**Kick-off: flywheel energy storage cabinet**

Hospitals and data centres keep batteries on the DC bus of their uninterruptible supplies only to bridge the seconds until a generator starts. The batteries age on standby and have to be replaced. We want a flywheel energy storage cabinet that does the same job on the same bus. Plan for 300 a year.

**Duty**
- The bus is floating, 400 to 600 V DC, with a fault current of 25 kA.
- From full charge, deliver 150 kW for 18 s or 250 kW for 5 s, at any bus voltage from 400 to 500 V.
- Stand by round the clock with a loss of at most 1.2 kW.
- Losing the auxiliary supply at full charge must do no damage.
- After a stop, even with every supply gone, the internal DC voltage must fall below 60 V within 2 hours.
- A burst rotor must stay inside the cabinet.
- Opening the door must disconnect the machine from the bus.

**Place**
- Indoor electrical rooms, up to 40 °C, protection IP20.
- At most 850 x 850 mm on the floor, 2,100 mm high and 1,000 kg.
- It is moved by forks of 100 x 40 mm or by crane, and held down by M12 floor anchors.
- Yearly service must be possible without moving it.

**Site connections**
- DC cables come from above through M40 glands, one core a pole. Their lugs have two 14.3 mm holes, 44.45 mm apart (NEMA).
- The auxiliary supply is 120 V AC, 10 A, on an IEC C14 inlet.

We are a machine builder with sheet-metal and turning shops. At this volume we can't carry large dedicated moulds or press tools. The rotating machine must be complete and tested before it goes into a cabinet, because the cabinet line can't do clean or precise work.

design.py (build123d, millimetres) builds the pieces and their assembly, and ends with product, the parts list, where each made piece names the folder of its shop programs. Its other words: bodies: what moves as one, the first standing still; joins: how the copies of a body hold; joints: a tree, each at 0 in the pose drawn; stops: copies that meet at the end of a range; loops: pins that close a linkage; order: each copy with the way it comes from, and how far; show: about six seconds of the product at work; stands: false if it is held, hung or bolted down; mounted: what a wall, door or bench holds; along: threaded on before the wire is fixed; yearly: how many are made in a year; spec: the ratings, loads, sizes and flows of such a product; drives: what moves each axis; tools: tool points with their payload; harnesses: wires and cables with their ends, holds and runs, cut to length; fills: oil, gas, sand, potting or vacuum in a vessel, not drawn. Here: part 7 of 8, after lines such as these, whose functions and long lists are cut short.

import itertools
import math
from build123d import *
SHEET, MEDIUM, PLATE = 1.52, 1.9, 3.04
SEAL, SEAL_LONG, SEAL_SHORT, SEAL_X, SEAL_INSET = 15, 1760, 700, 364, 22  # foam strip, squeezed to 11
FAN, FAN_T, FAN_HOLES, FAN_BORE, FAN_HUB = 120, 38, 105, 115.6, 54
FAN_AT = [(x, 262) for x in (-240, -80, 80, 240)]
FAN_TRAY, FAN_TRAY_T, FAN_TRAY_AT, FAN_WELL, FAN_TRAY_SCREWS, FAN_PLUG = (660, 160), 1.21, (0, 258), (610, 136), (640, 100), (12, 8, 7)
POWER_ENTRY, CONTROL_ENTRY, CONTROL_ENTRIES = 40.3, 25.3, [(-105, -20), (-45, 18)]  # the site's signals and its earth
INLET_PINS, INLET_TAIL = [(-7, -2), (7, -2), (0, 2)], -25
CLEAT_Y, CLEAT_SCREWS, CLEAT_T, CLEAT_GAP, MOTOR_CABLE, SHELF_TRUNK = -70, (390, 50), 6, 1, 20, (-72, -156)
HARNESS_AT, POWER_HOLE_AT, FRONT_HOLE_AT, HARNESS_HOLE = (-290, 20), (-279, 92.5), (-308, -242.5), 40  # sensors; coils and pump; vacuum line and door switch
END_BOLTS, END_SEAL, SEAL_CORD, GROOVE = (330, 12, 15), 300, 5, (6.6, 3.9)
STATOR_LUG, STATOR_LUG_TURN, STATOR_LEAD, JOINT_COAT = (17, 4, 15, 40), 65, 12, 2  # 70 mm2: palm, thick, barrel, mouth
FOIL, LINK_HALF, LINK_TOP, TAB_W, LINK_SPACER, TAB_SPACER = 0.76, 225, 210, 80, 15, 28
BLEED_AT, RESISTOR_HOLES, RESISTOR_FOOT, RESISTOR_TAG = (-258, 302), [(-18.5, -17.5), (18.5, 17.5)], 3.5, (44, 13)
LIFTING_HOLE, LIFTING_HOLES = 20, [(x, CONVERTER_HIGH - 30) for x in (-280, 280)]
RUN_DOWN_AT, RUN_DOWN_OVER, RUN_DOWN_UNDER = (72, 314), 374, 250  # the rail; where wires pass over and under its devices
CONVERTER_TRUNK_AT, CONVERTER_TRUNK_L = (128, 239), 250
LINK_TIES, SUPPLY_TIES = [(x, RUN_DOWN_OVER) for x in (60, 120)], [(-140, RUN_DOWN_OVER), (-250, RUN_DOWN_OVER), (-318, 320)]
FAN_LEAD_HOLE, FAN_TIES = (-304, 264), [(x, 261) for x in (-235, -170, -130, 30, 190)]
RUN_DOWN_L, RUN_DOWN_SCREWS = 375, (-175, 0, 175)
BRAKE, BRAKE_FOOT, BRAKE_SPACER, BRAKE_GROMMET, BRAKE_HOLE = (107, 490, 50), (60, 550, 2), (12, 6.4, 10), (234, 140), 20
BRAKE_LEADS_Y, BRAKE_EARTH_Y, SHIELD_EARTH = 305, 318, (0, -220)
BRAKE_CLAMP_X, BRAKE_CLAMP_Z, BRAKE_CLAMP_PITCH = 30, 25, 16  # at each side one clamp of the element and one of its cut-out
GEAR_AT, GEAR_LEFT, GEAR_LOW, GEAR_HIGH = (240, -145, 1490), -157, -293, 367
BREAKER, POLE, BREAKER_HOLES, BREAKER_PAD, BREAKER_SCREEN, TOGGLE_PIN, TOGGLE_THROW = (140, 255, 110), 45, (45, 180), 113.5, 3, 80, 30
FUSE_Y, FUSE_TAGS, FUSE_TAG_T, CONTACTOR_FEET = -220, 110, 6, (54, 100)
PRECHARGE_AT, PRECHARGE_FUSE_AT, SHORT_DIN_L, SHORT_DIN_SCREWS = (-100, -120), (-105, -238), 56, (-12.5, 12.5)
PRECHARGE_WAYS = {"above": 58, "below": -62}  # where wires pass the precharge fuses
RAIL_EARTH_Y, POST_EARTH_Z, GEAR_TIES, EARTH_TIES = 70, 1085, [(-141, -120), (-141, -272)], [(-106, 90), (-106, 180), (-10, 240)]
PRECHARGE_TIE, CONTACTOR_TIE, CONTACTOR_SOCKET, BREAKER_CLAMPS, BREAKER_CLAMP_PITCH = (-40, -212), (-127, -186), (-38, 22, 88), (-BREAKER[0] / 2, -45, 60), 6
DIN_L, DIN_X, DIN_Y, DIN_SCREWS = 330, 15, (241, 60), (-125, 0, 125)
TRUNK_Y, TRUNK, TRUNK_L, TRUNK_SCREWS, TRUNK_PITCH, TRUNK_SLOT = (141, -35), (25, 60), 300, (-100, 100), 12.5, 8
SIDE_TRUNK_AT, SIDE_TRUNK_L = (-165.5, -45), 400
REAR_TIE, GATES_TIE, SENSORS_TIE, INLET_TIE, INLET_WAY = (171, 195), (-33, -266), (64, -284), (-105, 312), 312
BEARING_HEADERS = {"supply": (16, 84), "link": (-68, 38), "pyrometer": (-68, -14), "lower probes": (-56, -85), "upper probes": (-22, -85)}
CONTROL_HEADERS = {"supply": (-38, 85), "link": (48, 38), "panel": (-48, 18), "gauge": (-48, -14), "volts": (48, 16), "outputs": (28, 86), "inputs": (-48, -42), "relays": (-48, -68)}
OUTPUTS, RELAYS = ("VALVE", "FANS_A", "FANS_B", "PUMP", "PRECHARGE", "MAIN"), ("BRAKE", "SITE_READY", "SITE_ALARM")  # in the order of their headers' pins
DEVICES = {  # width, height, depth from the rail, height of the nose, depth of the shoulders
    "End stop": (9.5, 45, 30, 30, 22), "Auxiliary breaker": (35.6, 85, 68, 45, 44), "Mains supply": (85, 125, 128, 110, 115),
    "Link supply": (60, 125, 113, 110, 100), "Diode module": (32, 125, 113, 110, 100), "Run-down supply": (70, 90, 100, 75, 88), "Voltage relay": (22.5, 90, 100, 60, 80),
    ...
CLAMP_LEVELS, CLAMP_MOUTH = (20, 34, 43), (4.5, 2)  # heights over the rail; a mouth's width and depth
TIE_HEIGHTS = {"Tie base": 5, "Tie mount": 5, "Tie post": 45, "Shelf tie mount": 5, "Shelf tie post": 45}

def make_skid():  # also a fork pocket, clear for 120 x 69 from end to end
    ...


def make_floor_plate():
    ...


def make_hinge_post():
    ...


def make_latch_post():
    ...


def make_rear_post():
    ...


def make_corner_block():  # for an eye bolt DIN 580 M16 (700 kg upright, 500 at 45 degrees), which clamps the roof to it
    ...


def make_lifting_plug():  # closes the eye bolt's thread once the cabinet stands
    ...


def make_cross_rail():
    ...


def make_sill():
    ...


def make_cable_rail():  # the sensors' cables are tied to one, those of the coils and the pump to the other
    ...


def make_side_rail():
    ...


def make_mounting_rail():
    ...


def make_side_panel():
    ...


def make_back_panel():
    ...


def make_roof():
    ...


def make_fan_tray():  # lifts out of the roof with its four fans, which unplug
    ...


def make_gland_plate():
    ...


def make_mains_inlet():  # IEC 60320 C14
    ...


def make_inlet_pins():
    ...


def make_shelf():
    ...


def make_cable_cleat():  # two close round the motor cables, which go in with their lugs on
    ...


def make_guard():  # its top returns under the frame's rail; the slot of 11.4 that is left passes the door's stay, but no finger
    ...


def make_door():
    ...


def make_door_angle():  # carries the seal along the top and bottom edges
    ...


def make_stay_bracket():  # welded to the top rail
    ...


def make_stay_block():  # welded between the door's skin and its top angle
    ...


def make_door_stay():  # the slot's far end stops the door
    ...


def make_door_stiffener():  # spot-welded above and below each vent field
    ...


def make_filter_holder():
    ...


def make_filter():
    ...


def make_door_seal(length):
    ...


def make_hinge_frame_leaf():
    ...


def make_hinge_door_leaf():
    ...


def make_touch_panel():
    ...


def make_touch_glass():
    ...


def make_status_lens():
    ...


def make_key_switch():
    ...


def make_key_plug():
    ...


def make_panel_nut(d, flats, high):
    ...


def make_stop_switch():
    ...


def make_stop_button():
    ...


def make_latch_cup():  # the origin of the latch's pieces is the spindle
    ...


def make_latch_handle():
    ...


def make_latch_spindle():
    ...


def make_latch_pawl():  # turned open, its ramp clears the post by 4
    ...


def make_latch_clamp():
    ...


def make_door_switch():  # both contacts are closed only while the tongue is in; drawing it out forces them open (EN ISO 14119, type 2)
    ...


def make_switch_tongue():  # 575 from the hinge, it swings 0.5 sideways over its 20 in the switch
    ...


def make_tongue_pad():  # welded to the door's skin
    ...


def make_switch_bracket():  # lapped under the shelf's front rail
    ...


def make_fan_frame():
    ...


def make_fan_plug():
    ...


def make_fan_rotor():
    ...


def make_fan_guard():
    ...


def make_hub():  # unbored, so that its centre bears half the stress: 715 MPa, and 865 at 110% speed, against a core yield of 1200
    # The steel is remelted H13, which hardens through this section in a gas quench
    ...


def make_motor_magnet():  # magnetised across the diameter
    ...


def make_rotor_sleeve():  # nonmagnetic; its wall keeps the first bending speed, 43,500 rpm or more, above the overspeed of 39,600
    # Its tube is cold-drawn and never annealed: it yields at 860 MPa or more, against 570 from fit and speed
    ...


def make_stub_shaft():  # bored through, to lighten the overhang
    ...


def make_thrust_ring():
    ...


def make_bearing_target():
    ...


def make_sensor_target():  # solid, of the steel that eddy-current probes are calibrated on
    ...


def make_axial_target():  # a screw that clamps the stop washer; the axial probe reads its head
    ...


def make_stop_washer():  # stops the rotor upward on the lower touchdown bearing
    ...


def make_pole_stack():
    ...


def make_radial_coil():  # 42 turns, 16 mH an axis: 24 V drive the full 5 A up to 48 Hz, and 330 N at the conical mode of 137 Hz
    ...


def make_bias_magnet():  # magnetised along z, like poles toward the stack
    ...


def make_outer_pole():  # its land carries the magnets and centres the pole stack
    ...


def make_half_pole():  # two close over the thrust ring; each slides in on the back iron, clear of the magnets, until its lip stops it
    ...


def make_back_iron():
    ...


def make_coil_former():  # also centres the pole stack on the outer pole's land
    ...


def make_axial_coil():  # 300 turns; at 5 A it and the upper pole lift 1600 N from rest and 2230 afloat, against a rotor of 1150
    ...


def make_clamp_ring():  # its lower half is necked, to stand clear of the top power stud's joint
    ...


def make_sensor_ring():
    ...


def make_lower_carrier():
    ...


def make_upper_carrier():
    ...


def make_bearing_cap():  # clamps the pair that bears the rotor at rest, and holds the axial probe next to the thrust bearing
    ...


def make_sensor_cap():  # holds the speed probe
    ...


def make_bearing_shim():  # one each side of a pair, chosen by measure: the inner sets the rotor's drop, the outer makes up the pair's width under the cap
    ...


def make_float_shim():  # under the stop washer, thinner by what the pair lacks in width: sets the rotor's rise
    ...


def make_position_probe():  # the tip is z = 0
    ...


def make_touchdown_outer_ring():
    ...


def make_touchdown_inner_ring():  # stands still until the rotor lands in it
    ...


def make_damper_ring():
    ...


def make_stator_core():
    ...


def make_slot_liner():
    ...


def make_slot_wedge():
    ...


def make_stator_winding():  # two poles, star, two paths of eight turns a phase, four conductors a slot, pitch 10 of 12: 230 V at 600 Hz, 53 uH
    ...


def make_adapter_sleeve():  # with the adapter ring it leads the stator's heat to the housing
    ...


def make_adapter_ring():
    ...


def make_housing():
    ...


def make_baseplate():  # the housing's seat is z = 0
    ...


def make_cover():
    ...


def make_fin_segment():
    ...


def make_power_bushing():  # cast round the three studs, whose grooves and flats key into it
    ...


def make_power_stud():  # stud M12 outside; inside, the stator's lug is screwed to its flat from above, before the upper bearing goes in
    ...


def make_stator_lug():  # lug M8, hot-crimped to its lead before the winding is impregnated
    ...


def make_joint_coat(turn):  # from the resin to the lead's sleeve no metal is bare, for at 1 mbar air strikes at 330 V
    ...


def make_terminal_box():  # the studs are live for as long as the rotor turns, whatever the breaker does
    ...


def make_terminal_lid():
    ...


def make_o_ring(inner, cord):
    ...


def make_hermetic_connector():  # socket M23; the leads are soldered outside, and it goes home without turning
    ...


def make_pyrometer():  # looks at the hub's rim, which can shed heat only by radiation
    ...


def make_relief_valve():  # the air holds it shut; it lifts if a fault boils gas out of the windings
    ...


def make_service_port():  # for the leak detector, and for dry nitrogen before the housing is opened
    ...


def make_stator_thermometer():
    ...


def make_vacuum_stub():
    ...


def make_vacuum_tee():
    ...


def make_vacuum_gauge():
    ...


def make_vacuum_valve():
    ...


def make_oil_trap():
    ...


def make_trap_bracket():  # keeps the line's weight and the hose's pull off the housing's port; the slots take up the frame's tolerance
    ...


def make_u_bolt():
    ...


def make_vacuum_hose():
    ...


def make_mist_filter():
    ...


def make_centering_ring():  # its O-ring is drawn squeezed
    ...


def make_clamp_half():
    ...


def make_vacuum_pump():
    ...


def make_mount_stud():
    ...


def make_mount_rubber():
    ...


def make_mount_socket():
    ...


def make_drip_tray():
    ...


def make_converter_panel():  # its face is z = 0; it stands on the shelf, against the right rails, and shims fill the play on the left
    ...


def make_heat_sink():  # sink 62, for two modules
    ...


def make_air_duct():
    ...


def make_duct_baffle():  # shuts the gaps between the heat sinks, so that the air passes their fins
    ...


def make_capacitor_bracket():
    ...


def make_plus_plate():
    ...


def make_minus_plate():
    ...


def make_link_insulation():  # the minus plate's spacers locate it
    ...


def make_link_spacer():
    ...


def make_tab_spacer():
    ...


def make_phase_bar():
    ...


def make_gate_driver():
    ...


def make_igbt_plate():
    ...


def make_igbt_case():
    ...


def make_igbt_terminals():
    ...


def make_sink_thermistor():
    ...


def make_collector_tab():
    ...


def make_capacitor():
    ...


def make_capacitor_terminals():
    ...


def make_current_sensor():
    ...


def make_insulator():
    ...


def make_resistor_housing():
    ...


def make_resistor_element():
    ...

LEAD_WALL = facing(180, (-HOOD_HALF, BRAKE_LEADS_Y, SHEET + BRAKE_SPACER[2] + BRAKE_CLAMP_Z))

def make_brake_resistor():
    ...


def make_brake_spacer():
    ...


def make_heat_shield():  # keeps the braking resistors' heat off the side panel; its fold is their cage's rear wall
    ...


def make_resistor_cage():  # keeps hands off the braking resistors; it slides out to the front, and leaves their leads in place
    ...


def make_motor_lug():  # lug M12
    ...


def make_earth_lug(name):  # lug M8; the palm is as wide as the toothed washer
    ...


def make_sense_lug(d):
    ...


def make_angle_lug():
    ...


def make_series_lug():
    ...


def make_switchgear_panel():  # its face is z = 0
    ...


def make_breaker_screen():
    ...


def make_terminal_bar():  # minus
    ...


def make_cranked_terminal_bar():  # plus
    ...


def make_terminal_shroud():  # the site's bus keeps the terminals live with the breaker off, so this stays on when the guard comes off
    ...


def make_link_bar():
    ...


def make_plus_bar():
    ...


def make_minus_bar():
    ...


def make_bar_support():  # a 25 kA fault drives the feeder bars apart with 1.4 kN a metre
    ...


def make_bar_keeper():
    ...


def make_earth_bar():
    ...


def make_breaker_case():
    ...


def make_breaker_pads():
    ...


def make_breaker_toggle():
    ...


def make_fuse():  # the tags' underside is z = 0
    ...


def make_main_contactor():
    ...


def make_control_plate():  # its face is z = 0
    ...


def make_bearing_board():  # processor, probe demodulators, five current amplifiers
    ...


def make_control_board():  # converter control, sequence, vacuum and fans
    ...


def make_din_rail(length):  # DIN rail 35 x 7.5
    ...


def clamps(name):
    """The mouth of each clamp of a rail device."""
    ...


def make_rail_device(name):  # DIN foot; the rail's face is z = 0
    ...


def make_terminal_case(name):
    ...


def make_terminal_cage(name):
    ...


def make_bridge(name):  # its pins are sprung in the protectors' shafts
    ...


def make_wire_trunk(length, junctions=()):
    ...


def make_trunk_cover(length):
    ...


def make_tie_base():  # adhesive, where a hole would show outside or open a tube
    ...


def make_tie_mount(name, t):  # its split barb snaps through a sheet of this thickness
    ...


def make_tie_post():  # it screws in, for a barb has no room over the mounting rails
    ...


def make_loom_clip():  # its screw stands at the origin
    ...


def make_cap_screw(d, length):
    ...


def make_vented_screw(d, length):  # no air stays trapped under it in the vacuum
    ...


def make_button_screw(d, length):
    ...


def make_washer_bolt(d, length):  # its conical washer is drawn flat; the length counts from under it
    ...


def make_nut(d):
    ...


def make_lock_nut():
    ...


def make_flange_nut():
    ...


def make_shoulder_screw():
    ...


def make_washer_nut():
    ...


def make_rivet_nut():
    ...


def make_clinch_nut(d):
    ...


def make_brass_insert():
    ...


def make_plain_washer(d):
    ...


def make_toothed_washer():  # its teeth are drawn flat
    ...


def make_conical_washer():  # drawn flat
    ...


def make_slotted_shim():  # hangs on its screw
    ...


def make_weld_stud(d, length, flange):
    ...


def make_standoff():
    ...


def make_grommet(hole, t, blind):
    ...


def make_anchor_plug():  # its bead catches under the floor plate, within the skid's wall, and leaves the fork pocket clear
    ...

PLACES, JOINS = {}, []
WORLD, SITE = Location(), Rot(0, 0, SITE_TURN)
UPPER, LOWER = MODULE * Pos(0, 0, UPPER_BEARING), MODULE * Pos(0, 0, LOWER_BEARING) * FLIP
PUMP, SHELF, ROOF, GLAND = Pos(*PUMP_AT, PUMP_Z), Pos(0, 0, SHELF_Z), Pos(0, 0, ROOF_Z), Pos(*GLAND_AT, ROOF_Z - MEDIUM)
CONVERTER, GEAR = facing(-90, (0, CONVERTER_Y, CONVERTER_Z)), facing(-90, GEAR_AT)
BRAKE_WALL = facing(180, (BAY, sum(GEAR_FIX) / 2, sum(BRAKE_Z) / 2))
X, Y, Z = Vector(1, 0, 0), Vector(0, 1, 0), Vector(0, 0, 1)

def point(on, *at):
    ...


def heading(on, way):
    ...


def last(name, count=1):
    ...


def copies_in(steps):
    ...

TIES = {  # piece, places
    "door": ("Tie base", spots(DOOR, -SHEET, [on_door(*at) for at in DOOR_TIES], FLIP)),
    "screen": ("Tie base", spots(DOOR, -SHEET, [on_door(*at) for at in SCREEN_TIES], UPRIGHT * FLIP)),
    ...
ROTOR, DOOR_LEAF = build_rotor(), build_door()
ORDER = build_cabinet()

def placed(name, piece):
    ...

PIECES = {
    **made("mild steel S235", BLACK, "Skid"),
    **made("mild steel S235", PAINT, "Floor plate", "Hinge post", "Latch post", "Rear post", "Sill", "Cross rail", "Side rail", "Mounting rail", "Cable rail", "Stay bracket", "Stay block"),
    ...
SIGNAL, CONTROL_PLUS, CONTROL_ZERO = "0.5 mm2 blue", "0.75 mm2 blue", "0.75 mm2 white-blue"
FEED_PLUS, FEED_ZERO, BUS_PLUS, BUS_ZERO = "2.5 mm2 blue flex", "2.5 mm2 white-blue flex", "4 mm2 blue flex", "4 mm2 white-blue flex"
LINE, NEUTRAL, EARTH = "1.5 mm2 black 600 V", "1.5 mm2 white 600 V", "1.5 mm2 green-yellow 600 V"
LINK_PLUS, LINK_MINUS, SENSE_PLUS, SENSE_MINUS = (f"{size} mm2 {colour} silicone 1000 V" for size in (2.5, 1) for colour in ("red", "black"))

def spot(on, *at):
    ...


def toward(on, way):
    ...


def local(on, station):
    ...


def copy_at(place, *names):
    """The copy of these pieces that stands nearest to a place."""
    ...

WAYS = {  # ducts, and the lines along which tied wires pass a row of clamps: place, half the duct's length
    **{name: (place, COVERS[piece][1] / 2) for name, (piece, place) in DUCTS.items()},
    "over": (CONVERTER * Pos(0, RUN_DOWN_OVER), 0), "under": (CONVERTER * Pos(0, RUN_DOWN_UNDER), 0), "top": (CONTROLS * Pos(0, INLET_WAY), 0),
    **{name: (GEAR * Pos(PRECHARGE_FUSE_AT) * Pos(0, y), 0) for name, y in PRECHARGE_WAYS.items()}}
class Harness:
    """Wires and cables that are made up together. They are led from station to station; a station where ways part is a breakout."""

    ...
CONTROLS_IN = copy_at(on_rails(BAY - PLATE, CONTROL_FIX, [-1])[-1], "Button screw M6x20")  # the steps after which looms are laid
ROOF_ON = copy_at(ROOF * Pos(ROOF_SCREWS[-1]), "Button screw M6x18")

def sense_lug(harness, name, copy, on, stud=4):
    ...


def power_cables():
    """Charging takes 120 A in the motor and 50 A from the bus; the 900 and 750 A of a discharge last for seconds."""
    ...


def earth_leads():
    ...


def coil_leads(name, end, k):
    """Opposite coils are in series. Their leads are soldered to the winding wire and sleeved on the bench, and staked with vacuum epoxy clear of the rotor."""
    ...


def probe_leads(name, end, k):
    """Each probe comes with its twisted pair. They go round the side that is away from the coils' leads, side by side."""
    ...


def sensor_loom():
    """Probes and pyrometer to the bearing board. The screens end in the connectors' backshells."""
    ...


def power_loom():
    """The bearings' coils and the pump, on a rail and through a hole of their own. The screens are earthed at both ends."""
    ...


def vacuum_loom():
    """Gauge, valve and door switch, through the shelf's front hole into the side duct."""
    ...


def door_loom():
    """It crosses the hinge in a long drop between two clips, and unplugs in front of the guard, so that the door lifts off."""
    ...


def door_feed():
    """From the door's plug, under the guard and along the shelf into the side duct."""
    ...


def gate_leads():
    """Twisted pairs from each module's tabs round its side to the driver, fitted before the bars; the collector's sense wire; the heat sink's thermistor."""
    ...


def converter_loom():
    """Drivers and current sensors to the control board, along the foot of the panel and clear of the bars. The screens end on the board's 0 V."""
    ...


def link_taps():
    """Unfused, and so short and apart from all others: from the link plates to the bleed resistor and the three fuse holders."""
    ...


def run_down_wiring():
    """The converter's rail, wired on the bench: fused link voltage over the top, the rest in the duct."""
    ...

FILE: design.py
def converter_feed():
    """Between the converter's rail and the control plate; its branch behind the panel feeds the fans, with slack to lift their tray and unplug them."""
    loom = Harness("Converter feed and fans", CONTROLS_IN, converter=(0, 38), upper=(0, 42))
    across, (rear,), link, fans = loom.ties("feed", 11), loom.ties("rear", 13), loom.ties("supply", 6), loom.ties("fans", 5)
    x, y, z = local(CONVERTER, rear)
    corner = loom.hold("corner", CONVERTER, (x, CONVERTER_TRUNK_AT[1], 40), Z)
    loom.dress(loom.stop("converter", (TRUNK_PITCH - CONVERTER_TRUNK_L) / 2), spot(TIES["feed"][1][0], 25, 0, TIE_HEIGHTS["Tie mount"] + 5.5), across[0])
    loom.dress(*across, spot(CONVERTER, x, CONVERTER_TRUNK_AT[1], TIE_HEIGHTS["Tie mount"] + 5.5), corner, cover="sleeve")
    loom.dress(corner, spot(CONVERTER, x, CONVERTER_TRUNK_AT[1], z), rear, spot(CONVERTER, x, y - 12, z), loom.stop("upper", REAR_TIE[0]))
    loom.dress(loom.end("fuses", "Fuse holder-1", "ferrule", PLACES["Fuse holder"][0], (0, *clamps("Fuse holder")["2"][1:]), Y, X, pitch=DEVICES["Fuse holder"][0] / 2),
               spot(PLACES["Fuse holder"][0], 0, RUN_DOWN_OVER - RUN_DOWN_AT[1] + 2, CLAMP_LEVELS[0]), spot(TIES["supply"][1][0], 20, 0, 8), *link[:2],
               spot(CONVERTER, SUPPLY_TIES[2][0], RUN_DOWN_OVER, 8), link[2], spot(CONVERTER, x, CONVERTER_TRUNK_AT[1] + 12, 8), corner)
    hole, joints = CONVERTER * Pos(FAN_LEAD_HOLE), (("FAN_24V", "Fan protector:OUT", 1.2), ("FANS_A", "FANS_A:top", 0.6), ("FANS_B", "FANS_B:top", 0.6))
    splices = [loom.inline(f"{net} splice", "splice", spot(TIES["fans"][1][0], 15 * (k + 1), 0, TIE_HEIGHTS["Tie mount"] + 2.5), toward(CONVERTER, X)) for k, (net, _, _) in enumerate(joints)]
    loom.dress(corner, spot(hole, 0, 0, 14), spot(hole, 0, 0, -22), spot(TIES["fans"][1][0], -16, 0, TIE_HEIGHTS["Tie mount"] + 2.5), fans[0], *splices, *fans[1:])
    for net, clamp, amps in joints:
        loom.wire(net, SIGNAL, amps, clamp, f"{net} splice.1")
    for k, (fan, tie) in enumerate(zip(PLACES["Fan plug"], fans[1:]), 1):
        loom.lead(tie, loom.end(f"fan {k}", f"Fan plug-{k}", "Micro-Fit 1x2", fan, (0, (FAN + FAN_PLUG[1]) / 2, FAN_T), Z, X, keyed="labels; a swap does no harm"), cover="twisted")
        loom.wire("FAN_24V", "0.5 mm2 red", 0.3, "FAN_24V splice.1", f"fan {k}.1")
        loom.wire(joints[2 - k % 2][0], "0.5 mm2 black", 0.3, f"{joints[2 - k % 2][0]} splice.1", f"fan {k}.2")
    loom.wire("FUSED_PLUS", SENSE_PLUS, 1.5, "fuses.1", "Link supply:PLUS")
    loom.wire("FUSED_MINUS", SENSE_MINUS, 1.5, "fuses.2", "Link supply:MINUS")
    loom.wire("BUS_24V", BUS_PLUS, 10, "Diode module:OUTa", "Run-down supply:24Va")
    loom.wire("GND", BUS_ZERO, 10, "Link supply:0Vb", "Run-down supply:0Va")
    loom.wire("BUFFERED_24V", FEED_PLUS, 4, "Buffer module:OUT", "BEARING_PLUS:top")
    loom.wire("GND", FEED_ZERO, 4, "Buffer module:0Va", "BEARING_0V:top")
    loom.wire("RUN_DOWN_CALL", SIGNAL, 0.25, "Voltage relay:14", "Precharge contactor:21")
    loom.wire("RUN_DOWN_COIL", SIGNAL, 0.25, "Precharge contactor:22", "Run-down contactor:A1")
    loom.wire("BRAKE_COIL", SIGNAL, 0.25, "BRAKE_COIL:top", "Brake contactor:A1")
    return loom


def brake_loom():
    """Silicone wires in a glass sleeve. The resistors are in series, and so are their cut-outs, in the return of the brake contactor's coil."""
    loom = Harness("Brake loom", "@converter", converter=(-5, 48))
    ties, x = loom.ties("brake", 8), BRAKE_GROMMET[0]
    turn, level = CONVERTER_TRUNK_AT[0] + CONVERTER_TRUNK_L / 2 + 25, TIE_HEIGHTS["Tie mount"] + 4
    wall = BRAKE_WALL * LEAD_WALL
    loom.dress(loom.stop("converter", CONVERTER_TRUNK_L / 2 - 10), spot(CONVERTER, turn, CONVERTER_TRUNK_AT[1], 32), spot(CONVERTER, turn, LINK_TOP, level),
               spot(CONVERTER, x, LINK_TOP - 5, level), *ties, spot(TIES["brake"][1][-1], 25, 0, level),
               spot(SHELF, *BRAKE_GROMMET, 45), spot(SHELF, *BRAKE_GROMMET, -50), spot(wall, 0, 0, 50), spot(wall, 0, 0, -18), cover="white sleeve")
    line = [spot(wall, 0, 0, -18)]
    for k, case in enumerate(PLACES["Brake resistor"], 1):
        for side, name in ((-1, "in"), (1, "out")):
            at = (side * BRAKE_CLAMP_X, BRAKE[1] / 2, BRAKE_CLAMP_Z)
            line.append(spot(case, at[0], BRAKE_LEADS_Y, BRAKE_CLAMP_Z))
            loom.dress(loom.end(f"resistor {k} {name}", f"Brake resistor-{k}", "ferrule", case, at, Y, X, pitch=BRAKE_CLAMP_PITCH), line[-1])
    loom.dress(*line, cover="white sleeve")
    for pin, size, amps, nets, start, end in ((1, LINK_PLUS, 9, ("RESISTOR_PLUS", "RESISTOR_MIDDLE", "RESISTOR_MINUS"), "Brake contactor:2", "Brake contactor:4"),
                                              (2, "0.75 mm2 blue silicone 600 V", 0.25, ("CUT_OUT_1", "CUT_OUT_2", "GND"), "Brake contactor:A2", "Run-down supply:0Vb")):
        loom.wire(nets[0], size, amps, start, f"resistor 1 in.{pin}")
        loom.wire(nets[1], size, amps, f"resistor 1 out.{pin}", f"resistor 2 in.{pin}")
        loom.wire(nets[2], size.replace("red", "black"), amps, f"resistor 2 out.{pin}", end)
    return loom


def precharge_taps():
    """Unfused, from the main contactor's bolts, under the main fuse to the precharge fuses."""
    taps = Harness("Precharge taps", copy_at(PLACES["Sense lug M10"][1], "Washer bolt M10x20"), above=(0, 27))
    (tie,), level = taps.ties("precharge", 6), TIE_HEIGHTS["Tie mount"] + 3
    for lug_on, name, clamp, side in zip(PLACES["Sense lug M10"], ("BUS", "LINK"), (1, 3), (1, -1)):
        mouth = sense_lug(taps, name, "Main contactor-1", lug_on, 10)
        _, y, z = local(GEAR, mouth)
        taps.dress(mouth, spot(GEAR, 0, y, z), spot(GEAR, -3, FUSE_Y + side * 22, z - 12), spot(GEAR, -3, PRECHARGE_TIE[1] + side * 2, level), tie)
        taps.wire(f"{name}_MINUS", LINK_MINUS, 0.1, f"{name}.1", f"Precharge fuse holder:{clamp}")
    taps.dress(tie, *[spot(GEAR, -72, y, level) for y in (PRECHARGE_TIE[1], PRECHARGE_FUSE_AT[1] + PRECHARGE_WAYS["above"])], taps.stop("above", 18))
    return taps


def gear_loom():
    """Precharge, the main contactor's coil and mirror contacts, the breaker's trip and contact: down the panel and through the duct on the shelf."""
    loom = Harness("Switchgear loom", CONTROLS_IN, side=(-3, 38), lower=(3, 38), upper=(-5, 53), shelf=(0, 12), below=(0, 27))
    ties, charge, (reach, high), edge = loom.ties("gear", 9), GEAR * Pos(PRECHARGE_AT), RESISTOR_TAG, GEAR_TIES[0][0]
    level, (post,) = TIE_HEIGHTS["Tie mount"] + 4.5, loom.ties("contactor", 5)
    tags = [spot(GEAR, edge, PRECHARGE_AT[1] + side * (reach - 2), level) for side in (1, -1)]
    for side, name, joins in zip((1, -1), ("upper tag", "lower tag"), tags):
        loom.dress(loom.end(name, "Precharge element-1", "solder", charge, (-2, side * (reach - 2), high), -X), joins)
    coil = spot(GEAR, edge, CONTACTOR_SOCKET[1] + FUSE_Y - 25, level)
    breaker = loom.end("breaker", "Breaker case-1", "ferrule", PLACES["Breaker case"][0], BREAKER_CLAMPS, -X, Y, pitch=BREAKER_CLAMP_PITCH)
    foot = spot(GEAR, edge, PRECHARGE_FUSE_AT[1] + PRECHARGE_WAYS["below"], level)
    loom.stops["below"].add(foot)
    loom.dress(breaker, spot(GEAR, edge, BREAKER_CLAMPS[1], BREAKER_CLAMPS[2]), spot(GEAR, edge, BREAKER_CLAMPS[1] - 10, level), tags[0], ties[0], tags[1], coil, ties[1], foot,
               loom.stop("shelf", GEAR_AT[0] + edge - SHELF_TRUNK[0]))
    loom.lead(loom.end("contactor", "Main contactor-1", "Micro-Fit 2x3", PLACES["Main contactor"][0], CONTACTOR_SOCKET, -X, Y),
              spot(GEAR, -POLE - 20, FUSE_Y + CONTACTOR_SOCKET[1], CONTACTOR_SOCKET[2]), post, coil, cover="sleeve")
    (out,) = loom.ties("shelf duct", 10)
    loom.stops["shelf"].add(out)
    loom.dress(out, spot(TIES["shelf duct"][1][0], -30, 0, TIE_HEIGHTS["Tie mount"] + 5), spot(WAYS["side"][0], -SIDE_TRUNK_L / 2 - 45, *loom.lanes["side"]), loom.stop("side", -SIDE_TRUNK_L / 2))
    loom.wire("PRECHARGE_BUS", SENSE_MINUS, 0.1, "Precharge fuse holder:2", "Precharge contactor:1")
    loom.wire("PRECHARGE_ON", SENSE_MINUS, 0.1, "Precharge contactor:2", "upper tag.1")
    loom.wire("PRECHARGE_LINK", SENSE_MINUS, 0.1, "lower tag.1", "Precharge fuse holder:4")
    loom.wire("MAIN_PLUS", SIGNAL, 0.25, "Safety relay:14", "Precharge contactor:A1")  # so the opening door drops both contactors
    for pin, (net, clamp) in enumerate((("MAIN_PLUS", "Safety relay:14"), ("MAIN", "MAIN:top"), ("RESET", "RESET:top"), ("S34", "Safety relay:S34"),
                                        ("BRAKE_CALL", "Safety relay:42a"), ("BRAKE_COIL", "BRAKE_COIL:bottom")), 1):
        loom.wire(net, SIGNAL, 0.35, f"contactor.{pin}", clamp)
    for pin, (net, size, clamp) in enumerate((("TRIP_1", "0.75 mm2 orange", "Field 5:bottom"), ("TRIP_2", "0.75 mm2 orange", "Field 6:bottom"),  # orange: fed by the site
                                              ("+24V", SIGNAL, "CLOSED_PLUS:top"), ("CLOSED", SIGNAL, "CLOSED:top")), 1):
        loom.wire(net, size, 0.05, f"breaker.{pin}", clamp)
    return loom

def plate_wiring():
    """The control plate is wired and tested on the bench."""
    plate = Harness("Control plate wiring", *last("Cap screw M3x6"), side=(0, 14), lower=(-2, 24), upper=(-2, 28))
    for name, ref, way, shift in (("supply", "J1", "lower", 0), ("outputs", "J2", "lower", 0), ("relays", "J3", "side", 0), ("inputs", "J4", "side", 0), ("volts", "J10", "lower", -3)):
        plate.header(name, "Control board", ref, CONTROL_HEADERS[name], way, shift)
    plate.header("bearings", "Bearing board", "J1", BEARING_HEADERS["supply"], "lower", keyed="coding pegs")
    plate.wire("BUFFERED_24V>INLET_PLUS", FEED_PLUS, 4, "BEARING_PLUS:bottom", "bearings.1")
    plate.wire("GND", FEED_ZERO, 4, "BEARING_0V:bottom", "bearings.2")
    for net, size, pole in (("L", LINE, 1), ("N", NEUTRAL, 3)):
        plate.wire(net, size, 8, f"Auxiliary breaker:{pole + 1}", f"Mains supply:{net}")
        plate.wire(net, size, 3, f"Mains supply:{net}a", f"Pump contactor:{pole}")
    for net, size, amps, *pins in (
            ("PE", EARTH, 0, "Inlet earth:bottom", "Mains supply:PE"),
            ("GND>PE", "2.5 mm2 green-yellow flex", 0, "Mains supply:0Vb", "Pump earth:top"),  # the 24 V are earthed here, and only here
            ("MAINS_24V", BUS_PLUS, 16, "Mains supply:24V", "Diode module:IN1"), ("LINK_24V", FEED_PLUS, 10, "Link supply:24V", "Diode module:IN2"),
            ("GND", BUS_ZERO, 10, "Mains supply:0Va", "Link supply:0V"), ("GND", CONTROL_ZERO, 0.05, "Link supply:0Va", "Diode module:0V"),
            ("BUS_24V", BUS_PLUS, 6, "Diode module:OUT", "Brake protector:IN"), ("GND", BUS_ZERO, 6, "Mains supply:0V", "Fan protector:0V"),  # bridges feed the other protectors
            ("INLET_PLUS", CONTROL_PLUS, 3, "Controller protector:OUT", "supply.1"), ("GND", CONTROL_ZERO, 3, "Controller protector:0V", "supply.2"),
            ("SAFETY_24V", CONTROL_PLUS, 0.1, "Safety protector:OUT", "Safety relay:A1"), ("GND", CONTROL_ZERO, 0.1, "Safety protector:0V", "Safety relay:A2"),
            ("S12", SIGNAL, 0.05, "Field 2:bottom", "Safety relay:S12"), ("S22", SIGNAL, 0.05, "Field 4:bottom", "Safety relay:S22"),
            ("BRAKE_24V", SIGNAL, 0.25, "Brake protector:OUT", "Safety relay:41"), ("BRAKE_24V", SIGNAL, 0.25, "Safety relay:41a", "BRAKE relay:11"),
            ("BRAKE_CALL", SIGNAL, 0.25, "BRAKE relay:14", "Safety relay:42"),
            ("FUSED_PLUS", SENSE_PLUS, 0.01, "Link supply:PLUSa", "Link transducer:PLUS"), ("FUSED_PLUS", SENSE_PLUS, 0.01, "Link transducer:PLUSa", "Bus transducer:PLUS"),
            ("FUSED_MINUS", SENSE_MINUS, 0.01, "Link supply:MINUSa", "Link transducer:MINUS"), ("PRECHARGE_BUS", SENSE_MINUS, 0.01, "Precharge contactor:1a", "Bus transducer:MINUS"),
            ("LINK", SIGNAL, 0.01, "volts.1", "Link transducer:OUT"), ("GND", SIGNAL, 0.05, "volts.2", "Link transducer:0V"),
            ("BUS", SIGNAL, 0.01, "volts.3", "Bus transducer:OUT"), ("GND", SIGNAL, 0.05, "volts.4", "Bus transducer:0V"),
            ("+24V", SIGNAL, 0.1, "volts.5", "Bus transducer:24V", "Link transducer:24V")):
        plate.wire(net, size, amps, *pins)
    loads = {"VALVE": ("VALVE_PLUS:top", "VALVE:top", 0.35), "FANS_A": ("Fan protector:IN", "FANS_A:bottom", 1.2), "FANS_B": (None, "FANS_B:bottom", 0.6),
             "PUMP": ("Pump contactor:A1", "Pump contactor:A2", 0.2), "PRECHARGE": (None, "Precharge contactor:A2", 0.25), "MAIN": ("Safety relay:13", "MAIN:bottom", 0.6)}
    contacts = {"KEY": ("KEY_PLUS:top", "KEY:top", 0.01), "SAFE": ("Safety relay:23", "Safety relay:24", 0.01), "CLOSED": ("CLOSED_PLUS:bottom", "CLOSED:bottom", 0.01)}
    for header, row, uses in (("outputs", len(OUTPUTS), loads), ("inputs", len(contacts) + 1, contacts)):
        for k, (net, (plus, back, amps)) in enumerate(uses.items(), 1):
            plate.wire("+24V", SIGNAL, amps, f"{header}.{k}", *[plus] * bool(plus))
            plate.wire(net, SIGNAL, amps, f"{header}.{row + k}", back)
    for k, net in enumerate(RELAYS):
        plate.wire("+24V", SIGNAL, 0.01, f"relays.{2 * k + 1}", f"{net} relay:A1")
        plate.wire(net, SIGNAL, 0.01, f"relays.{2 * k + 2}", f"{net} relay:A2")
    return plate


def board_link():
    link = Harness("Board link", *last("Cap screw M3x6"))
    link.lead(link.plug("converter", "Control board", "J15", CONTROL_HEADERS["link"]),
              link.plug("bearings", "Bearing board", "J11", BEARING_HEADERS["link"], keyed="labels; it is wired pin to pin, and works either way round"), cover="twisted")
    for pin, (net, colour) in enumerate((("GND", "black"), ("CAN_L", "green"), ("CAN_H", "yellow"), ("READY>LINK_READY", "white")), 1):
        link.wire(net, f"AWG24 {colour}", 0.05, f"converter.{pin}", f"bearings.{pin}")
    return link


def inlet_lead():
    """From the inlet straight to its breaker, in a sleeve and in no duct, for it stays live when that is off."""
    lead, inlet = Harness("Inlet lead", ROOF_ON, top=(0, 40)), PLACES["Mains inlet"][0]
    tabs = lead.end("inlet", "Inlet pins-1", "flag", inlet, (0, 0, INLET_TAIL), Y, X, pins={name: spot(inlet, *at, INLET_TAIL) for name, at in zip(("L", "N", "PE"), INLET_PINS)})
    (post,) = lead.ties("inlet", 8)
    lead.stops["top"].add(post)
    lead.lead(tabs, *lead.ties("roof", 8), post, cover="sleeve")
    lead.wire("INLET_L", LINE, 8, "inlet.L", "Auxiliary breaker:1")
    lead.wire("INLET_N", NEUTRAL, 8, "inlet.N", "Auxiliary breaker:3")
    lead.wire("PE", EARTH, 0, "inlet.PE", "Inlet earth:top")
    return lead


def harnesses():
    inside = [leads for k, (name, end) in enumerate((("Lower", LOWER), ("Upper", UPPER))) for leads in (coil_leads(name, end, k), *probe_leads(name, end, k))]
    looms = [sensor_loom(), power_loom(), vacuum_loom(), door_loom(), door_feed(), converter_loom(), converter_feed(), brake_loom(),
             precharge_taps(), gear_loom(), plate_wiring(), board_link(), inlet_lead()]
    return [harness.made_up() for harness in (*power_cables(), *earth_leads(), *inside, *gate_leads(), *link_taps(), *run_down_wiring(), *looms)]


# ---------------------------------------------------------------- assembly and product


def joint(name, kind, on, moves, place, axis, limits=None, **more):
    return {"name": name, "type": kind, "on": on, "moves": moves, "at": point(SITE * place), "axis": heading(SITE * place, axis), **({"range": limits} if limits else {}), **more}


FANS = range(1, len(FAN_AT) + 1)
ON_DOOR = {"spindle": ["Latch spindle-1", "Latch pawl-1", "Lock nut M6-1"], "handle": ["Latch handle-1"], "key plug": ["Key plug-1"], "button": ["Stop button-1"]}
RUN = {"rotor": 7200, **{f"fan {k}": 2160 for k in FANS}}

if __name__ == "__main__":
    assembly = Compound(children=[
        *placed("Hub", make_hub()),  # Hub
        *placed("Rotor sleeve", make_rotor_sleeve()),  # Rotor sleeve
        *placed("Motor magnet", make_motor_magnet()),  # Motor magnet
        *placed("Stub shaft", make_stub_shaft()),  # Stub shaft
        *placed("Thrust ring", make_thrust_ring()),  # Thrust ring
        *placed("Bearing target", make_bearing_target()),  # Bearing target
        *placed("Sensor target", make_sensor_target()),  # Sensor target
        *placed("Axial target", make_axial_target()),  # Axial target
        *placed("Door", make_door()),  # Door
        *placed("Stay bracket", make_stay_bracket()),  # Stay bracket
        *placed("Stay block", make_stay_block()),  # Stay block
        *placed("Hinge door leaf", make_hinge_door_leaf()),  # Hinge door leaf
        *placed("Door stiffener", make_door_stiffener()),  # Door stiffener
        *placed("Clinch nut", make_clinch_nut(4)),  # Clinch nut
        *placed("Clinch nut M3", make_clinch_nut(3)),  # Clinch nut M3
        *placed("Clinch nut M5", make_clinch_nut(5)),  # Clinch nut M5
        *placed("Clinch nut M6", make_clinch_nut(6)),  # Clinch nut M6
        *placed("Door angle", make_door_angle()),  # Door angle
        *placed("Short seal", make_door_seal(SEAL_SHORT)),  # Short seal
        *placed("Long seal", make_door_seal(SEAL_LONG)),  # Long seal
        *placed("Earth stud", make_weld_stud(8, 16, 16)),  # Earth stud
        *placed("Earth lug", make_earth_lug("Earth lug")),  # Earth lug
        *placed("Bond lug", make_earth_lug("Bond lug")),  # Bond lug
        *placed("Toothed washer", make_toothed_washer()),  # Toothed washer
        *placed("Filter", make_filter()),  # Filter
        *placed("Filter holder", make_filter_holder()),  # Filter holder
        *placed("Touch panel", make_touch_panel()),  # Touch panel
        *placed("Touch glass", make_touch_glass()),  # Touch glass
        *placed("Status lens", make_status_lens()),  # Status lens
        *placed("Flange nut", make_flange_nut()),  # Flange nut
        *placed("Key switch", make_key_switch()),  # Key switch
        *placed("Key plug", make_key_plug()),  # Key plug
        *placed("Key switch nut", make_panel_nut(30, 36, 5)),  # Key switch nut
        *placed("Stop switch", make_stop_switch()),  # Stop switch
        *placed("Stop button", make_stop_button()),  # Stop button
        *placed("Stop switch nut", make_panel_nut(12, 14, 3)),  # Stop switch nut
        *placed("Latch cup", make_latch_cup()),  # Latch cup
        *placed("Latch spindle", make_latch_spindle()),  # Latch spindle
        *placed("Latch handle", make_latch_handle()),  # Latch handle
        *placed("Latch clamp", make_latch_clamp()),  # Latch clamp
        *placed("Latch nut", make_panel_nut(20, 24, 5)),  # Latch nut
        *placed("Latch pawl", make_latch_pawl()),  # Latch pawl
        *placed("Floor plate", make_floor_plate()),  # Floor plate
        *placed("Skid", make_skid()),  # Skid
        *placed("Anchor plug", make_anchor_plug()),  # Anchor plug
        *placed("Corner block", make_corner_block()),  # Corner block
        *placed("Lifting plug", make_lifting_plug()),  # Lifting plug
        *placed("Weld nut", make_nut(16)),  # Weld nut
        *placed("Hinge post", make_hinge_post()),  # Hinge post
        *placed("Latch post", make_latch_post()),  # Latch post
        *placed("Rear post", make_rear_post()),  # Rear post
        *placed("Hinge frame leaf", make_hinge_frame_leaf()),  # Hinge frame leaf
        *placed("Sill", make_sill()),  # Sill
        *placed("Cross rail", make_cross_rail()),  # Cross rail
        *placed("Side rail", make_side_rail()),  # Side rail
        *placed("Mounting rail", make_mounting_rail()),  # Mounting rail
        *placed("Rivet nut", make_rivet_nut()),  # Rivet nut
        *placed("Housing", make_housing()),  # Housing
        *placed("Stator core", make_stator_core()),  # Stator core
        *placed("Slot liner", make_slot_liner()),  # Slot liner
        *placed("Stator winding", make_stator_winding()),  # Stator winding
        *placed("Slot wedge", make_slot_wedge()),  # Slot wedge
        *placed("Stator thermometer", make_stator_thermometer()),  # Stator thermometer
        *placed("Adapter sleeve", make_adapter_sleeve()),  # Adapter sleeve
        *placed("Adapter ring", make_adapter_ring()),  # Adapter ring
        *placed("Power stud", make_power_stud()),  # Power stud
        *placed("Stator lug", make_stator_lug()),  # Stator lug
        *placed("Conical washer", make_conical_washer()),  # Conical washer
        *placed("Left joint coat", make_joint_coat(STATOR_LUG_TURN)),  # Left joint coat
        *placed("Right joint coat", make_joint_coat(-STATOR_LUG_TURN)),  # Right joint coat
        *placed("Power bushing", make_power_bushing()),  # Power bushing
        *placed("Bushing seal", make_o_ring(84, 3)),  # Bushing seal
        *placed("Lower carrier", make_lower_carrier()),  # Lower carrier
        *placed("Outer pole", make_outer_pole()),  # Outer pole
        *placed("Sensor ring", make_sensor_ring()),  # Sensor ring
        *placed("Position probe", make_position_probe()),  # Position probe
        *placed("Probe nut", make_panel_nut(8, 11, 3)),  # Probe nut
        *placed("Pole stack", make_pole_stack()),  # Pole stack
        *placed("Radial coil", make_radial_coil()),  # Radial coil
        *placed("Bias magnet", make_bias_magnet()),  # Bias magnet
        *placed("Coil former", make_coil_former()),  # Coil former
        *placed("Axial coil", make_axial_coil()),  # Axial coil
        *placed("Back iron", make_back_iron()),  # Back iron
        *placed("Damper ring", make_damper_ring()),  # Damper ring
        *placed("Touchdown outer ring", make_touchdown_outer_ring()),  # Touchdown outer ring
        *placed("Touchdown inner ring", make_touchdown_inner_ring()),  # Touchdown inner ring
        *placed("Bearing cap", make_bearing_cap()),  # Bearing cap
        *placed("Half pole", make_half_pole()),  # Half pole
        *placed("Stop washer", make_stop_washer()),  # Stop washer
        *placed("Upper carrier", make_upper_carrier()),  # Upper carrier
        *placed("Clamp ring", make_clamp_ring()),  # Clamp ring
        *placed("Sensor cap", make_sensor_cap()),  # Sensor cap
        *placed("Bearing shim", make_bearing_shim()),  # Bearing shim
        *placed("Float shim", make_float_shim()),  # Float shim
        *placed("Hub pyrometer", make_pyrometer()),  # Hub pyrometer
        *placed("Baseplate", make_baseplate()),  # Baseplate
        *placed("Housing seal", make_o_ring(END_SEAL, SEAL_CORD)),  # Housing seal
        *placed("Cover", make_cover()),  # Cover
        *placed("Signal connector", make_hermetic_connector()),  # Signal connector
        *placed("Coil connector", make_hermetic_connector()),  # Coil connector
        *placed("Vacuum stub", make_vacuum_stub()),  # Vacuum stub
        *placed("Relief valve", make_relief_valve()),  # Relief valve
        *placed("Service port", make_service_port()),  # Service port
        *placed("Fin segment", make_fin_segment()),  # Fin segment
        *placed("Drip tray", make_drip_tray()),  # Drip tray
        *placed("Mount stud", make_mount_stud()),  # Mount stud
        *placed("Mount rubber", make_mount_rubber()),  # Mount rubber
        *placed("Mount socket", make_mount_socket()),  # Mount socket
        *placed("Vacuum pump", make_vacuum_pump()),  # Vacuum pump
        *placed("Centering ring", make_centering_ring()),  # Centering ring
        *placed("Vacuum tee", make_vacuum_tee()),  # Vacuum tee
        *placed("Clamp half", make_clamp_half()),  # Clamp half
        *placed("Vacuum gauge", make_vacuum_gauge()),  # Vacuum gauge
        *placed("Vacuum valve", make_vacuum_valve()),  # Vacuum valve
        *placed("Oil trap", make_oil_trap()),  # Oil trap
        *placed("Trap bracket", make_trap_bracket()),  # Trap bracket
        *placed("U-bolt", make_u_bolt()),  # U-bolt
        *placed("Plain washer M4", make_plain_washer(4)),  # Plain washer M4
        *placed("Plain washer M6", make_plain_washer(6)),  # Plain washer M6
        *placed("Mist filter", make_mist_filter()),  # Mist filter
        *placed("Vacuum hose", make_vacuum_hose()),  # Vacuum hose
        *placed("Shelf", make_shelf()),  # Shelf
        *placed("Cable cleat", make_cable_cleat()),  # Cable cleat
        *placed("Door switch", make_door_switch()),  # Door switch
        *placed("Switch bracket", make_switch_bracket()),  # Switch bracket
        *placed("Switch tongue", make_switch_tongue()),  # Switch tongue
        *placed("Tongue pad", make_tongue_pad()),  # Tongue pad
        *placed("Harness grommet", make_grommet(HARNESS_HOLE, MEDIUM, False)),  # Harness grommet
        *placed("Converter panel", make_converter_panel()),  # Converter panel
        *placed("Slotted shim", make_slotted_shim()),  # Slotted shim
        *placed("Insulator", make_insulator()),  # Insulator
        *placed("Heat sink", make_heat_sink()),  # Heat sink
        *placed("Air duct", make_air_duct()),  # Air duct
        *placed("Capacitor bracket", make_capacitor_bracket()),  # Capacitor bracket
        *placed("IGBT plate", make_igbt_plate()),  # IGBT plate
        *placed("IGBT case", make_igbt_case()),  # IGBT case
        *placed("IGBT terminals", make_igbt_terminals()),  # IGBT terminals
        *placed("Standoff", make_standoff()),  # Standoff
        *placed("Gate driver", make_gate_driver()),  # Gate driver
        *placed("Current sensor", make_current_sensor()),  # Current sensor
        *placed("Phase bar", make_phase_bar()),  # Phase bar
        *placed("Angle lug", make_angle_lug()),  # Angle lug
        *placed("Capacitor", make_capacitor()),  # Capacitor
        *placed("Capacitor terminals", make_capacitor_terminals()),  # Capacitor terminals
        *placed("Plus plate", make_plus_plate()),  # Plus plate
        *placed("Link insulation", make_link_insulation()),  # Link insulation
        *placed("Link spacer", make_link_spacer()),  # Link spacer
        *placed("Tab spacer", make_tab_spacer()),  # Tab spacer
        *placed("Minus plate", make_minus_plate()),  # Minus plate
        *placed("Plus bar", make_plus_bar()),  # Plus bar
        *placed("Minus bar", make_minus_bar()),  # Minus bar
        *placed("Bar support", make_bar_support()),  # Bar support
        *placed("Bar keeper", make_bar_keeper()),  # Bar keeper
        *placed("Bleed resistor", make_resistor_housing()),  # Bleed resistor
        *placed("Bleed element", make_resistor_element()),  # Bleed element
        *placed("Brake resistor", make_brake_resistor()),  # Brake resistor
        *placed("Heat shield", make_heat_shield()),  # Heat shield
        *placed("Resistor cage", make_resistor_cage()),  # Resistor cage
        *placed("Brake spacer", make_brake_spacer()),  # Brake spacer
        *placed("Shield grommet", make_grommet(BRAKE_HOLE, SHEET, False)),  # Shield grommet
        *placed("Brake lead grommet", make_grommet(BRAKE_HOLE, MEDIUM, False)),  # Brake lead grommet
        *placed("Duct baffle", make_duct_baffle()),  # Duct baffle
        *placed("Sink thermistor", make_sink_thermistor()),  # Sink thermistor
        *placed("Collector tab", make_collector_tab()),  # Collector tab
        *placed("Sense lug M4", make_sense_lug(4)),  # Sense lug M4
        *placed("Sense lug M10", make_sense_lug(10)),  # Sense lug M10
        *placed("Switchgear panel", make_switchgear_panel()),  # Switchgear panel
        *placed("Breaker screen", make_breaker_screen()),  # Breaker screen
        *placed("Breaker case", make_breaker_case()),  # Breaker case
        *placed("Breaker pads", make_breaker_pads()),  # Breaker pads
        *placed("Breaker toggle", make_breaker_toggle()),  # Breaker toggle
        *placed("Main contactor", make_main_contactor()),  # Main contactor
        *placed("Terminal bar", make_terminal_bar()),  # Terminal bar
        *placed("Cranked terminal bar", make_cranked_terminal_bar()),  # Cranked terminal bar
        *placed("Series lug", make_series_lug()),  # Series lug
        *placed("Terminal shroud", make_terminal_shroud()),  # Terminal shroud
        *placed("Link bar", make_link_bar()),  # Link bar
        *placed("Earth bar", make_earth_bar()),  # Earth bar
        *placed("Precharge resistor", make_resistor_housing()),  # Precharge resistor
        *placed("Precharge element", make_resistor_element()),  # Precharge element
        *placed("Fuse", make_fuse()),  # Fuse
        *placed("Control plate", make_control_plate()),  # Control plate
        *placed("DIN rail", make_din_rail(DIN_L)),  # DIN rail
        *placed("Short DIN rail", make_din_rail(SHORT_DIN_L)),  # Short DIN rail
        *placed("Long DIN rail", make_din_rail(RUN_DOWN_L)),  # Long DIN rail
        *placed("End stop", make_rail_device("End stop")),  # End stop
        *placed("Auxiliary breaker", make_rail_device("Auxiliary breaker")),  # Auxiliary breaker
        *placed("Mains supply", make_rail_device("Mains supply")),  # Mains supply
        *placed("Diode module", make_rail_device("Diode module")),  # Diode module
        *placed("Link supply", make_rail_device("Link supply")),  # Link supply
        *placed("Fuse holder", make_rail_device("Fuse holder")),  # Fuse holder
        *placed("Brake fuse holder", make_rail_device("Brake fuse holder")),  # Brake fuse holder
        *placed("Precharge fuse holder", make_rail_device("Precharge fuse holder")),  # Precharge fuse holder
        *placed("Run-down supply", make_rail_device("Run-down supply")),  # Run-down supply
        *placed("Run-down fuse holder", make_rail_device("Run-down fuse holder")),  # Run-down fuse holder
        *placed("Buffer module", make_rail_device("Buffer module")),  # Buffer module
        *placed("Controller protector", make_rail_device("Controller protector")),  # Controller protector
        *placed("Panel protector", make_rail_device("Panel protector")),  # Panel protector
        *placed("Safety protector", make_rail_device("Safety protector")),  # Safety protector
        *placed("Brake protector", make_rail_device("Brake protector")),  # Brake protector
        *placed("Fan protector", make_rail_device("Fan protector")),  # Fan protector
        *placed("Run-down protector", make_rail_device("Run-down protector")),  # Run-down protector
        *placed("Voltage relay", make_rail_device("Voltage relay")),  # Voltage relay
        *placed("Run-down contactor", make_rail_device("Run-down contactor")),  # Run-down contactor
        *placed("Brake contactor", make_rail_device("Brake contactor")),  # Brake contactor
        *placed("Signal relay", make_rail_device("Signal relay")),  # Signal relay
        *placed("Earth terminal", make_terminal_case("Earth terminal")),  # Earth terminal
        *placed("Earth cage", make_terminal_cage("Earth terminal")),  # Earth cage
        *placed("Rail terminal", make_terminal_case("Rail terminal")),  # Rail terminal
        *placed("Field terminal", make_terminal_case("Field terminal")),  # Field terminal
        *placed("Terminal cage", make_terminal_cage("Rail terminal")),  # Terminal cage
        *placed("Safety relay", make_rail_device("Safety relay")),  # Safety relay
        *placed("Pump contactor", make_rail_device("Pump contactor")),  # Pump contactor
        *placed("Precharge contactor", make_rail_device("Precharge contactor")),  # Precharge contactor
        *placed("Wire trunk", make_wire_trunk(TRUNK_L)),  # Wire trunk
        *placed("Short trunk", make_wire_trunk(CONVERTER_TRUNK_L)),  # Short trunk
        *placed("Long trunk", make_wire_trunk(SIDE_TRUNK_L, [y - SIDE_TRUNK_AT[1] for y in TRUNK_Y])),  # Long trunk
        *placed("Trunk cover", make_trunk_cover(TRUNK_L)),  # Trunk cover
        *placed("Short trunk cover", make_trunk_cover(CONVERTER_TRUNK_L)),  # Short trunk cover
        *placed("Long trunk cover", make_trunk_cover(SIDE_TRUNK_L)),  # Long trunk cover
        *placed("Voltage transducer", make_rail_device("Voltage transducer")),  # Voltage transducer
        *placed("Cable rail", make_cable_rail()),  # Cable rail
        *placed("Tie base", make_tie_base()),  # Tie base
        *placed("Tie mount", make_tie_mount("Tie mount", PLATE)),  # Tie mount
        *placed("Tie post", make_tie_post()),  # Tie post
        *placed("Shelf tie mount", make_tie_mount("Shelf tie mount", MEDIUM)),  # Shelf tie mount
        *placed("Shelf tie post", make_tie_mount("Shelf tie post", MEDIUM)),  # Shelf tie post
        *placed("Loom clip", make_loom_clip()),  # Loom clip
        *placed("Clip stud", make_weld_stud(4, 10, 9)),  # Clip stud
        *placed("Front grommet", make_grommet(BRAKE_HOLE, MEDIUM, False)),  # Front grommet
        *placed("Plus bridge", make_bridge("Plus bridge")),  # Plus bridge
        *placed("Zero bridge", make_bridge("Zero bridge")),  # Zero bridge
        *placed("Fan lead grommet", make_grommet(LIFTING_HOLE, PLATE, False)),  # Fan lead grommet
        *placed("Bearing board", make_bearing_board()),  # Bearing board
        *placed("Control board", make_control_board()),  # Control board
        *placed("Terminal box", make_terminal_box()),  # Terminal box
        *placed("Terminal lid", make_terminal_lid()),  # Terminal lid
        *placed("Brass insert", make_brass_insert()),  # Brass insert
        *placed("Motor lug", make_motor_lug()),  # Motor lug
        *placed("Washer nut", make_washer_nut()),  # Washer nut
        *placed("Guard", make_guard()),  # Guard
        *placed("Door stay", make_door_stay()),  # Door stay
        *placed("Shoulder screw", make_shoulder_screw()),  # Shoulder screw
        *placed("Side panel", make_side_panel()),  # Side panel
        *placed("Back panel", make_back_panel()),  # Back panel
        *placed("Roof", make_roof()),  # Roof
        *placed("Fan tray", make_fan_tray()),  # Fan tray
        *placed("Fan plug", make_fan_plug()),  # Fan plug
        *placed("Fan frame", make_fan_frame()),  # Fan frame
        *placed("Fan rotor", make_fan_rotor()),  # Fan rotor
        *placed("Fan guard", make_fan_guard()),  # Fan guard
        *placed("Gland plate", make_gland_plate()),  # Gland plate
        *placed("Mains inlet", make_mains_inlet()),  # Mains inlet
        *placed("Inlet pins", make_inlet_pins()),  # Inlet pins
        *placed("Button screw M3x8", make_button_screw(3, 8)),  # Button screw M3x8
        *placed("Power entry plug", make_grommet(POWER_ENTRY, MEDIUM, True)),  # Power entry plug
        *placed("Control entry plug", make_grommet(CONTROL_ENTRY, MEDIUM, True)),  # Control entry plug
        *placed("Button screw M4x8", make_button_screw(4, 8)),  # Button screw M4x8
        *placed("Button screw M4x16", make_button_screw(4, 16)),  # Button screw M4x16
        *placed("Button screw M4x30", make_button_screw(4, 30)),  # Button screw M4x30
        *placed("Button screw M6x18", make_button_screw(6, 18)),  # Button screw M6x18
        *placed("Button screw M6x20", make_button_screw(6, 20)),  # Button screw M6x20
        *placed("Button screw M6x25", make_button_screw(6, 25)),  # Button screw M6x25
        *placed("Button screw M6x30", make_button_screw(6, 30)),  # Button screw M6x30
        *placed("Button screw M8x25", make_button_screw(8, 25)),  # Button screw M8x25
        *placed("Cap screw M3x6", make_cap_screw(3, 6)),  # Cap screw M3x6
        *placed("Cap screw M4x12", make_cap_screw(4, 12)),  # Cap screw M4x12
        *placed("Cap screw M4x35", make_cap_screw(4, 35)),  # Cap screw M4x35
        *placed("Vented screw M4x20", make_vented_screw(4, 20)),  # Vented screw M4x20
        *placed("Cap screw M5x12", make_cap_screw(5, 12)),  # Cap screw M5x12
        *placed("Cap screw M5x16", make_cap_screw(5, 16)),  # Cap screw M5x16
        *placed("Cap screw M5x80", make_cap_screw(5, 80)),  # Cap screw M5x80
        *placed("Cap screw M6x12", make_cap_screw(6, 12)),  # Cap screw M6x12
        *placed("Cap screw M6x20", make_cap_screw(6, 20)),  # Cap screw M6x20
        *placed("Vented screw M6x60", make_vented_screw(6, 60)),  # Vented screw M6x60
        *placed("Vented screw M6x110", make_vented_screw(6, 110)),  # Vented screw M6x110
        *placed("Vented screw M8x16", make_vented_screw(8, 16)),  # Vented screw M8x16
        *placed("Vented screw M8x25", make_vented_screw(8, 25)),  # Vented screw M8x25
        *placed("Vented screw M5x16", make_vented_screw(5, 16)),  # Vented screw M5x16
        *placed("Cap screw M10x40", make_cap_screw(10, 40)),  # Cap screw M10x40
        *placed("Cap screw M12x35", make_cap_screw(12, 35)),  # Cap screw M12x35

        *placed("Lock nut M6", make_lock_nut()),  # Lock nut M6
        *placed("Nut M8", make_nut(8)),  # Nut M8
        *placed("Nut M12", make_nut(12)),  # Nut M12
        *placed("Washer bolt M6x12", make_washer_bolt(6, 12)),  # Washer bolt M6x12
        *placed("Washer bolt M6x16", make_washer_bolt(6, 16)),  # Washer bolt M6x16
        *placed("Washer bolt M6x30", make_washer_bolt(6, 30)),  # Washer bolt M6x30
        *placed("Washer bolt M6x40", make_washer_bolt(6, 40)),  # Washer bolt M6x40
        *placed("Washer bolt M8x12", make_washer_bolt(8, 12)),  # Washer bolt M8x12
        *placed("Washer bolt M10x16", make_washer_bolt(10, 16)),  # Washer bolt M10x16
        *placed("Washer bolt M10x20", make_washer_bolt(10, 20)),  # Washer bolt M10x20
        *placed("Washer bolt M10x25", make_washer_bolt(10, 25)),  # Washer bolt M10x25
        *placed("Washer bolt M10x30", make_washer_bolt(10, 30)),  # Washer bolt M10x30
        *placed("Washer bolt M16x55", make_washer_bolt(16, 55)),  # Washer bolt M16x55
    ])

product = {
    "name": "Flywheel energy storage cabinet",
    "yearly": 300,
    "pieces": PIECES,
    "bodies": {
        "frame": ["Floor plate-1"],  # with the touchdown bearings' inner rings, which turn only when the rotor lands
        "rotor": copies_in(ROTOR) + ["Stop washer-1", "Axial target-1"],
        "door": [copy for copy in copies_in(DOOR_LEAF) if copy not in sum(ON_DOOR.values(), [])] + ["Shoulder screw-1"],
        **ON_DOOR,
        "stay": ["Door stay-1"],
        "toggle": ["Breaker toggle-1"],
        **{f"fan {k}": [f"Fan rotor-{k}"] for k in FANS},
    },
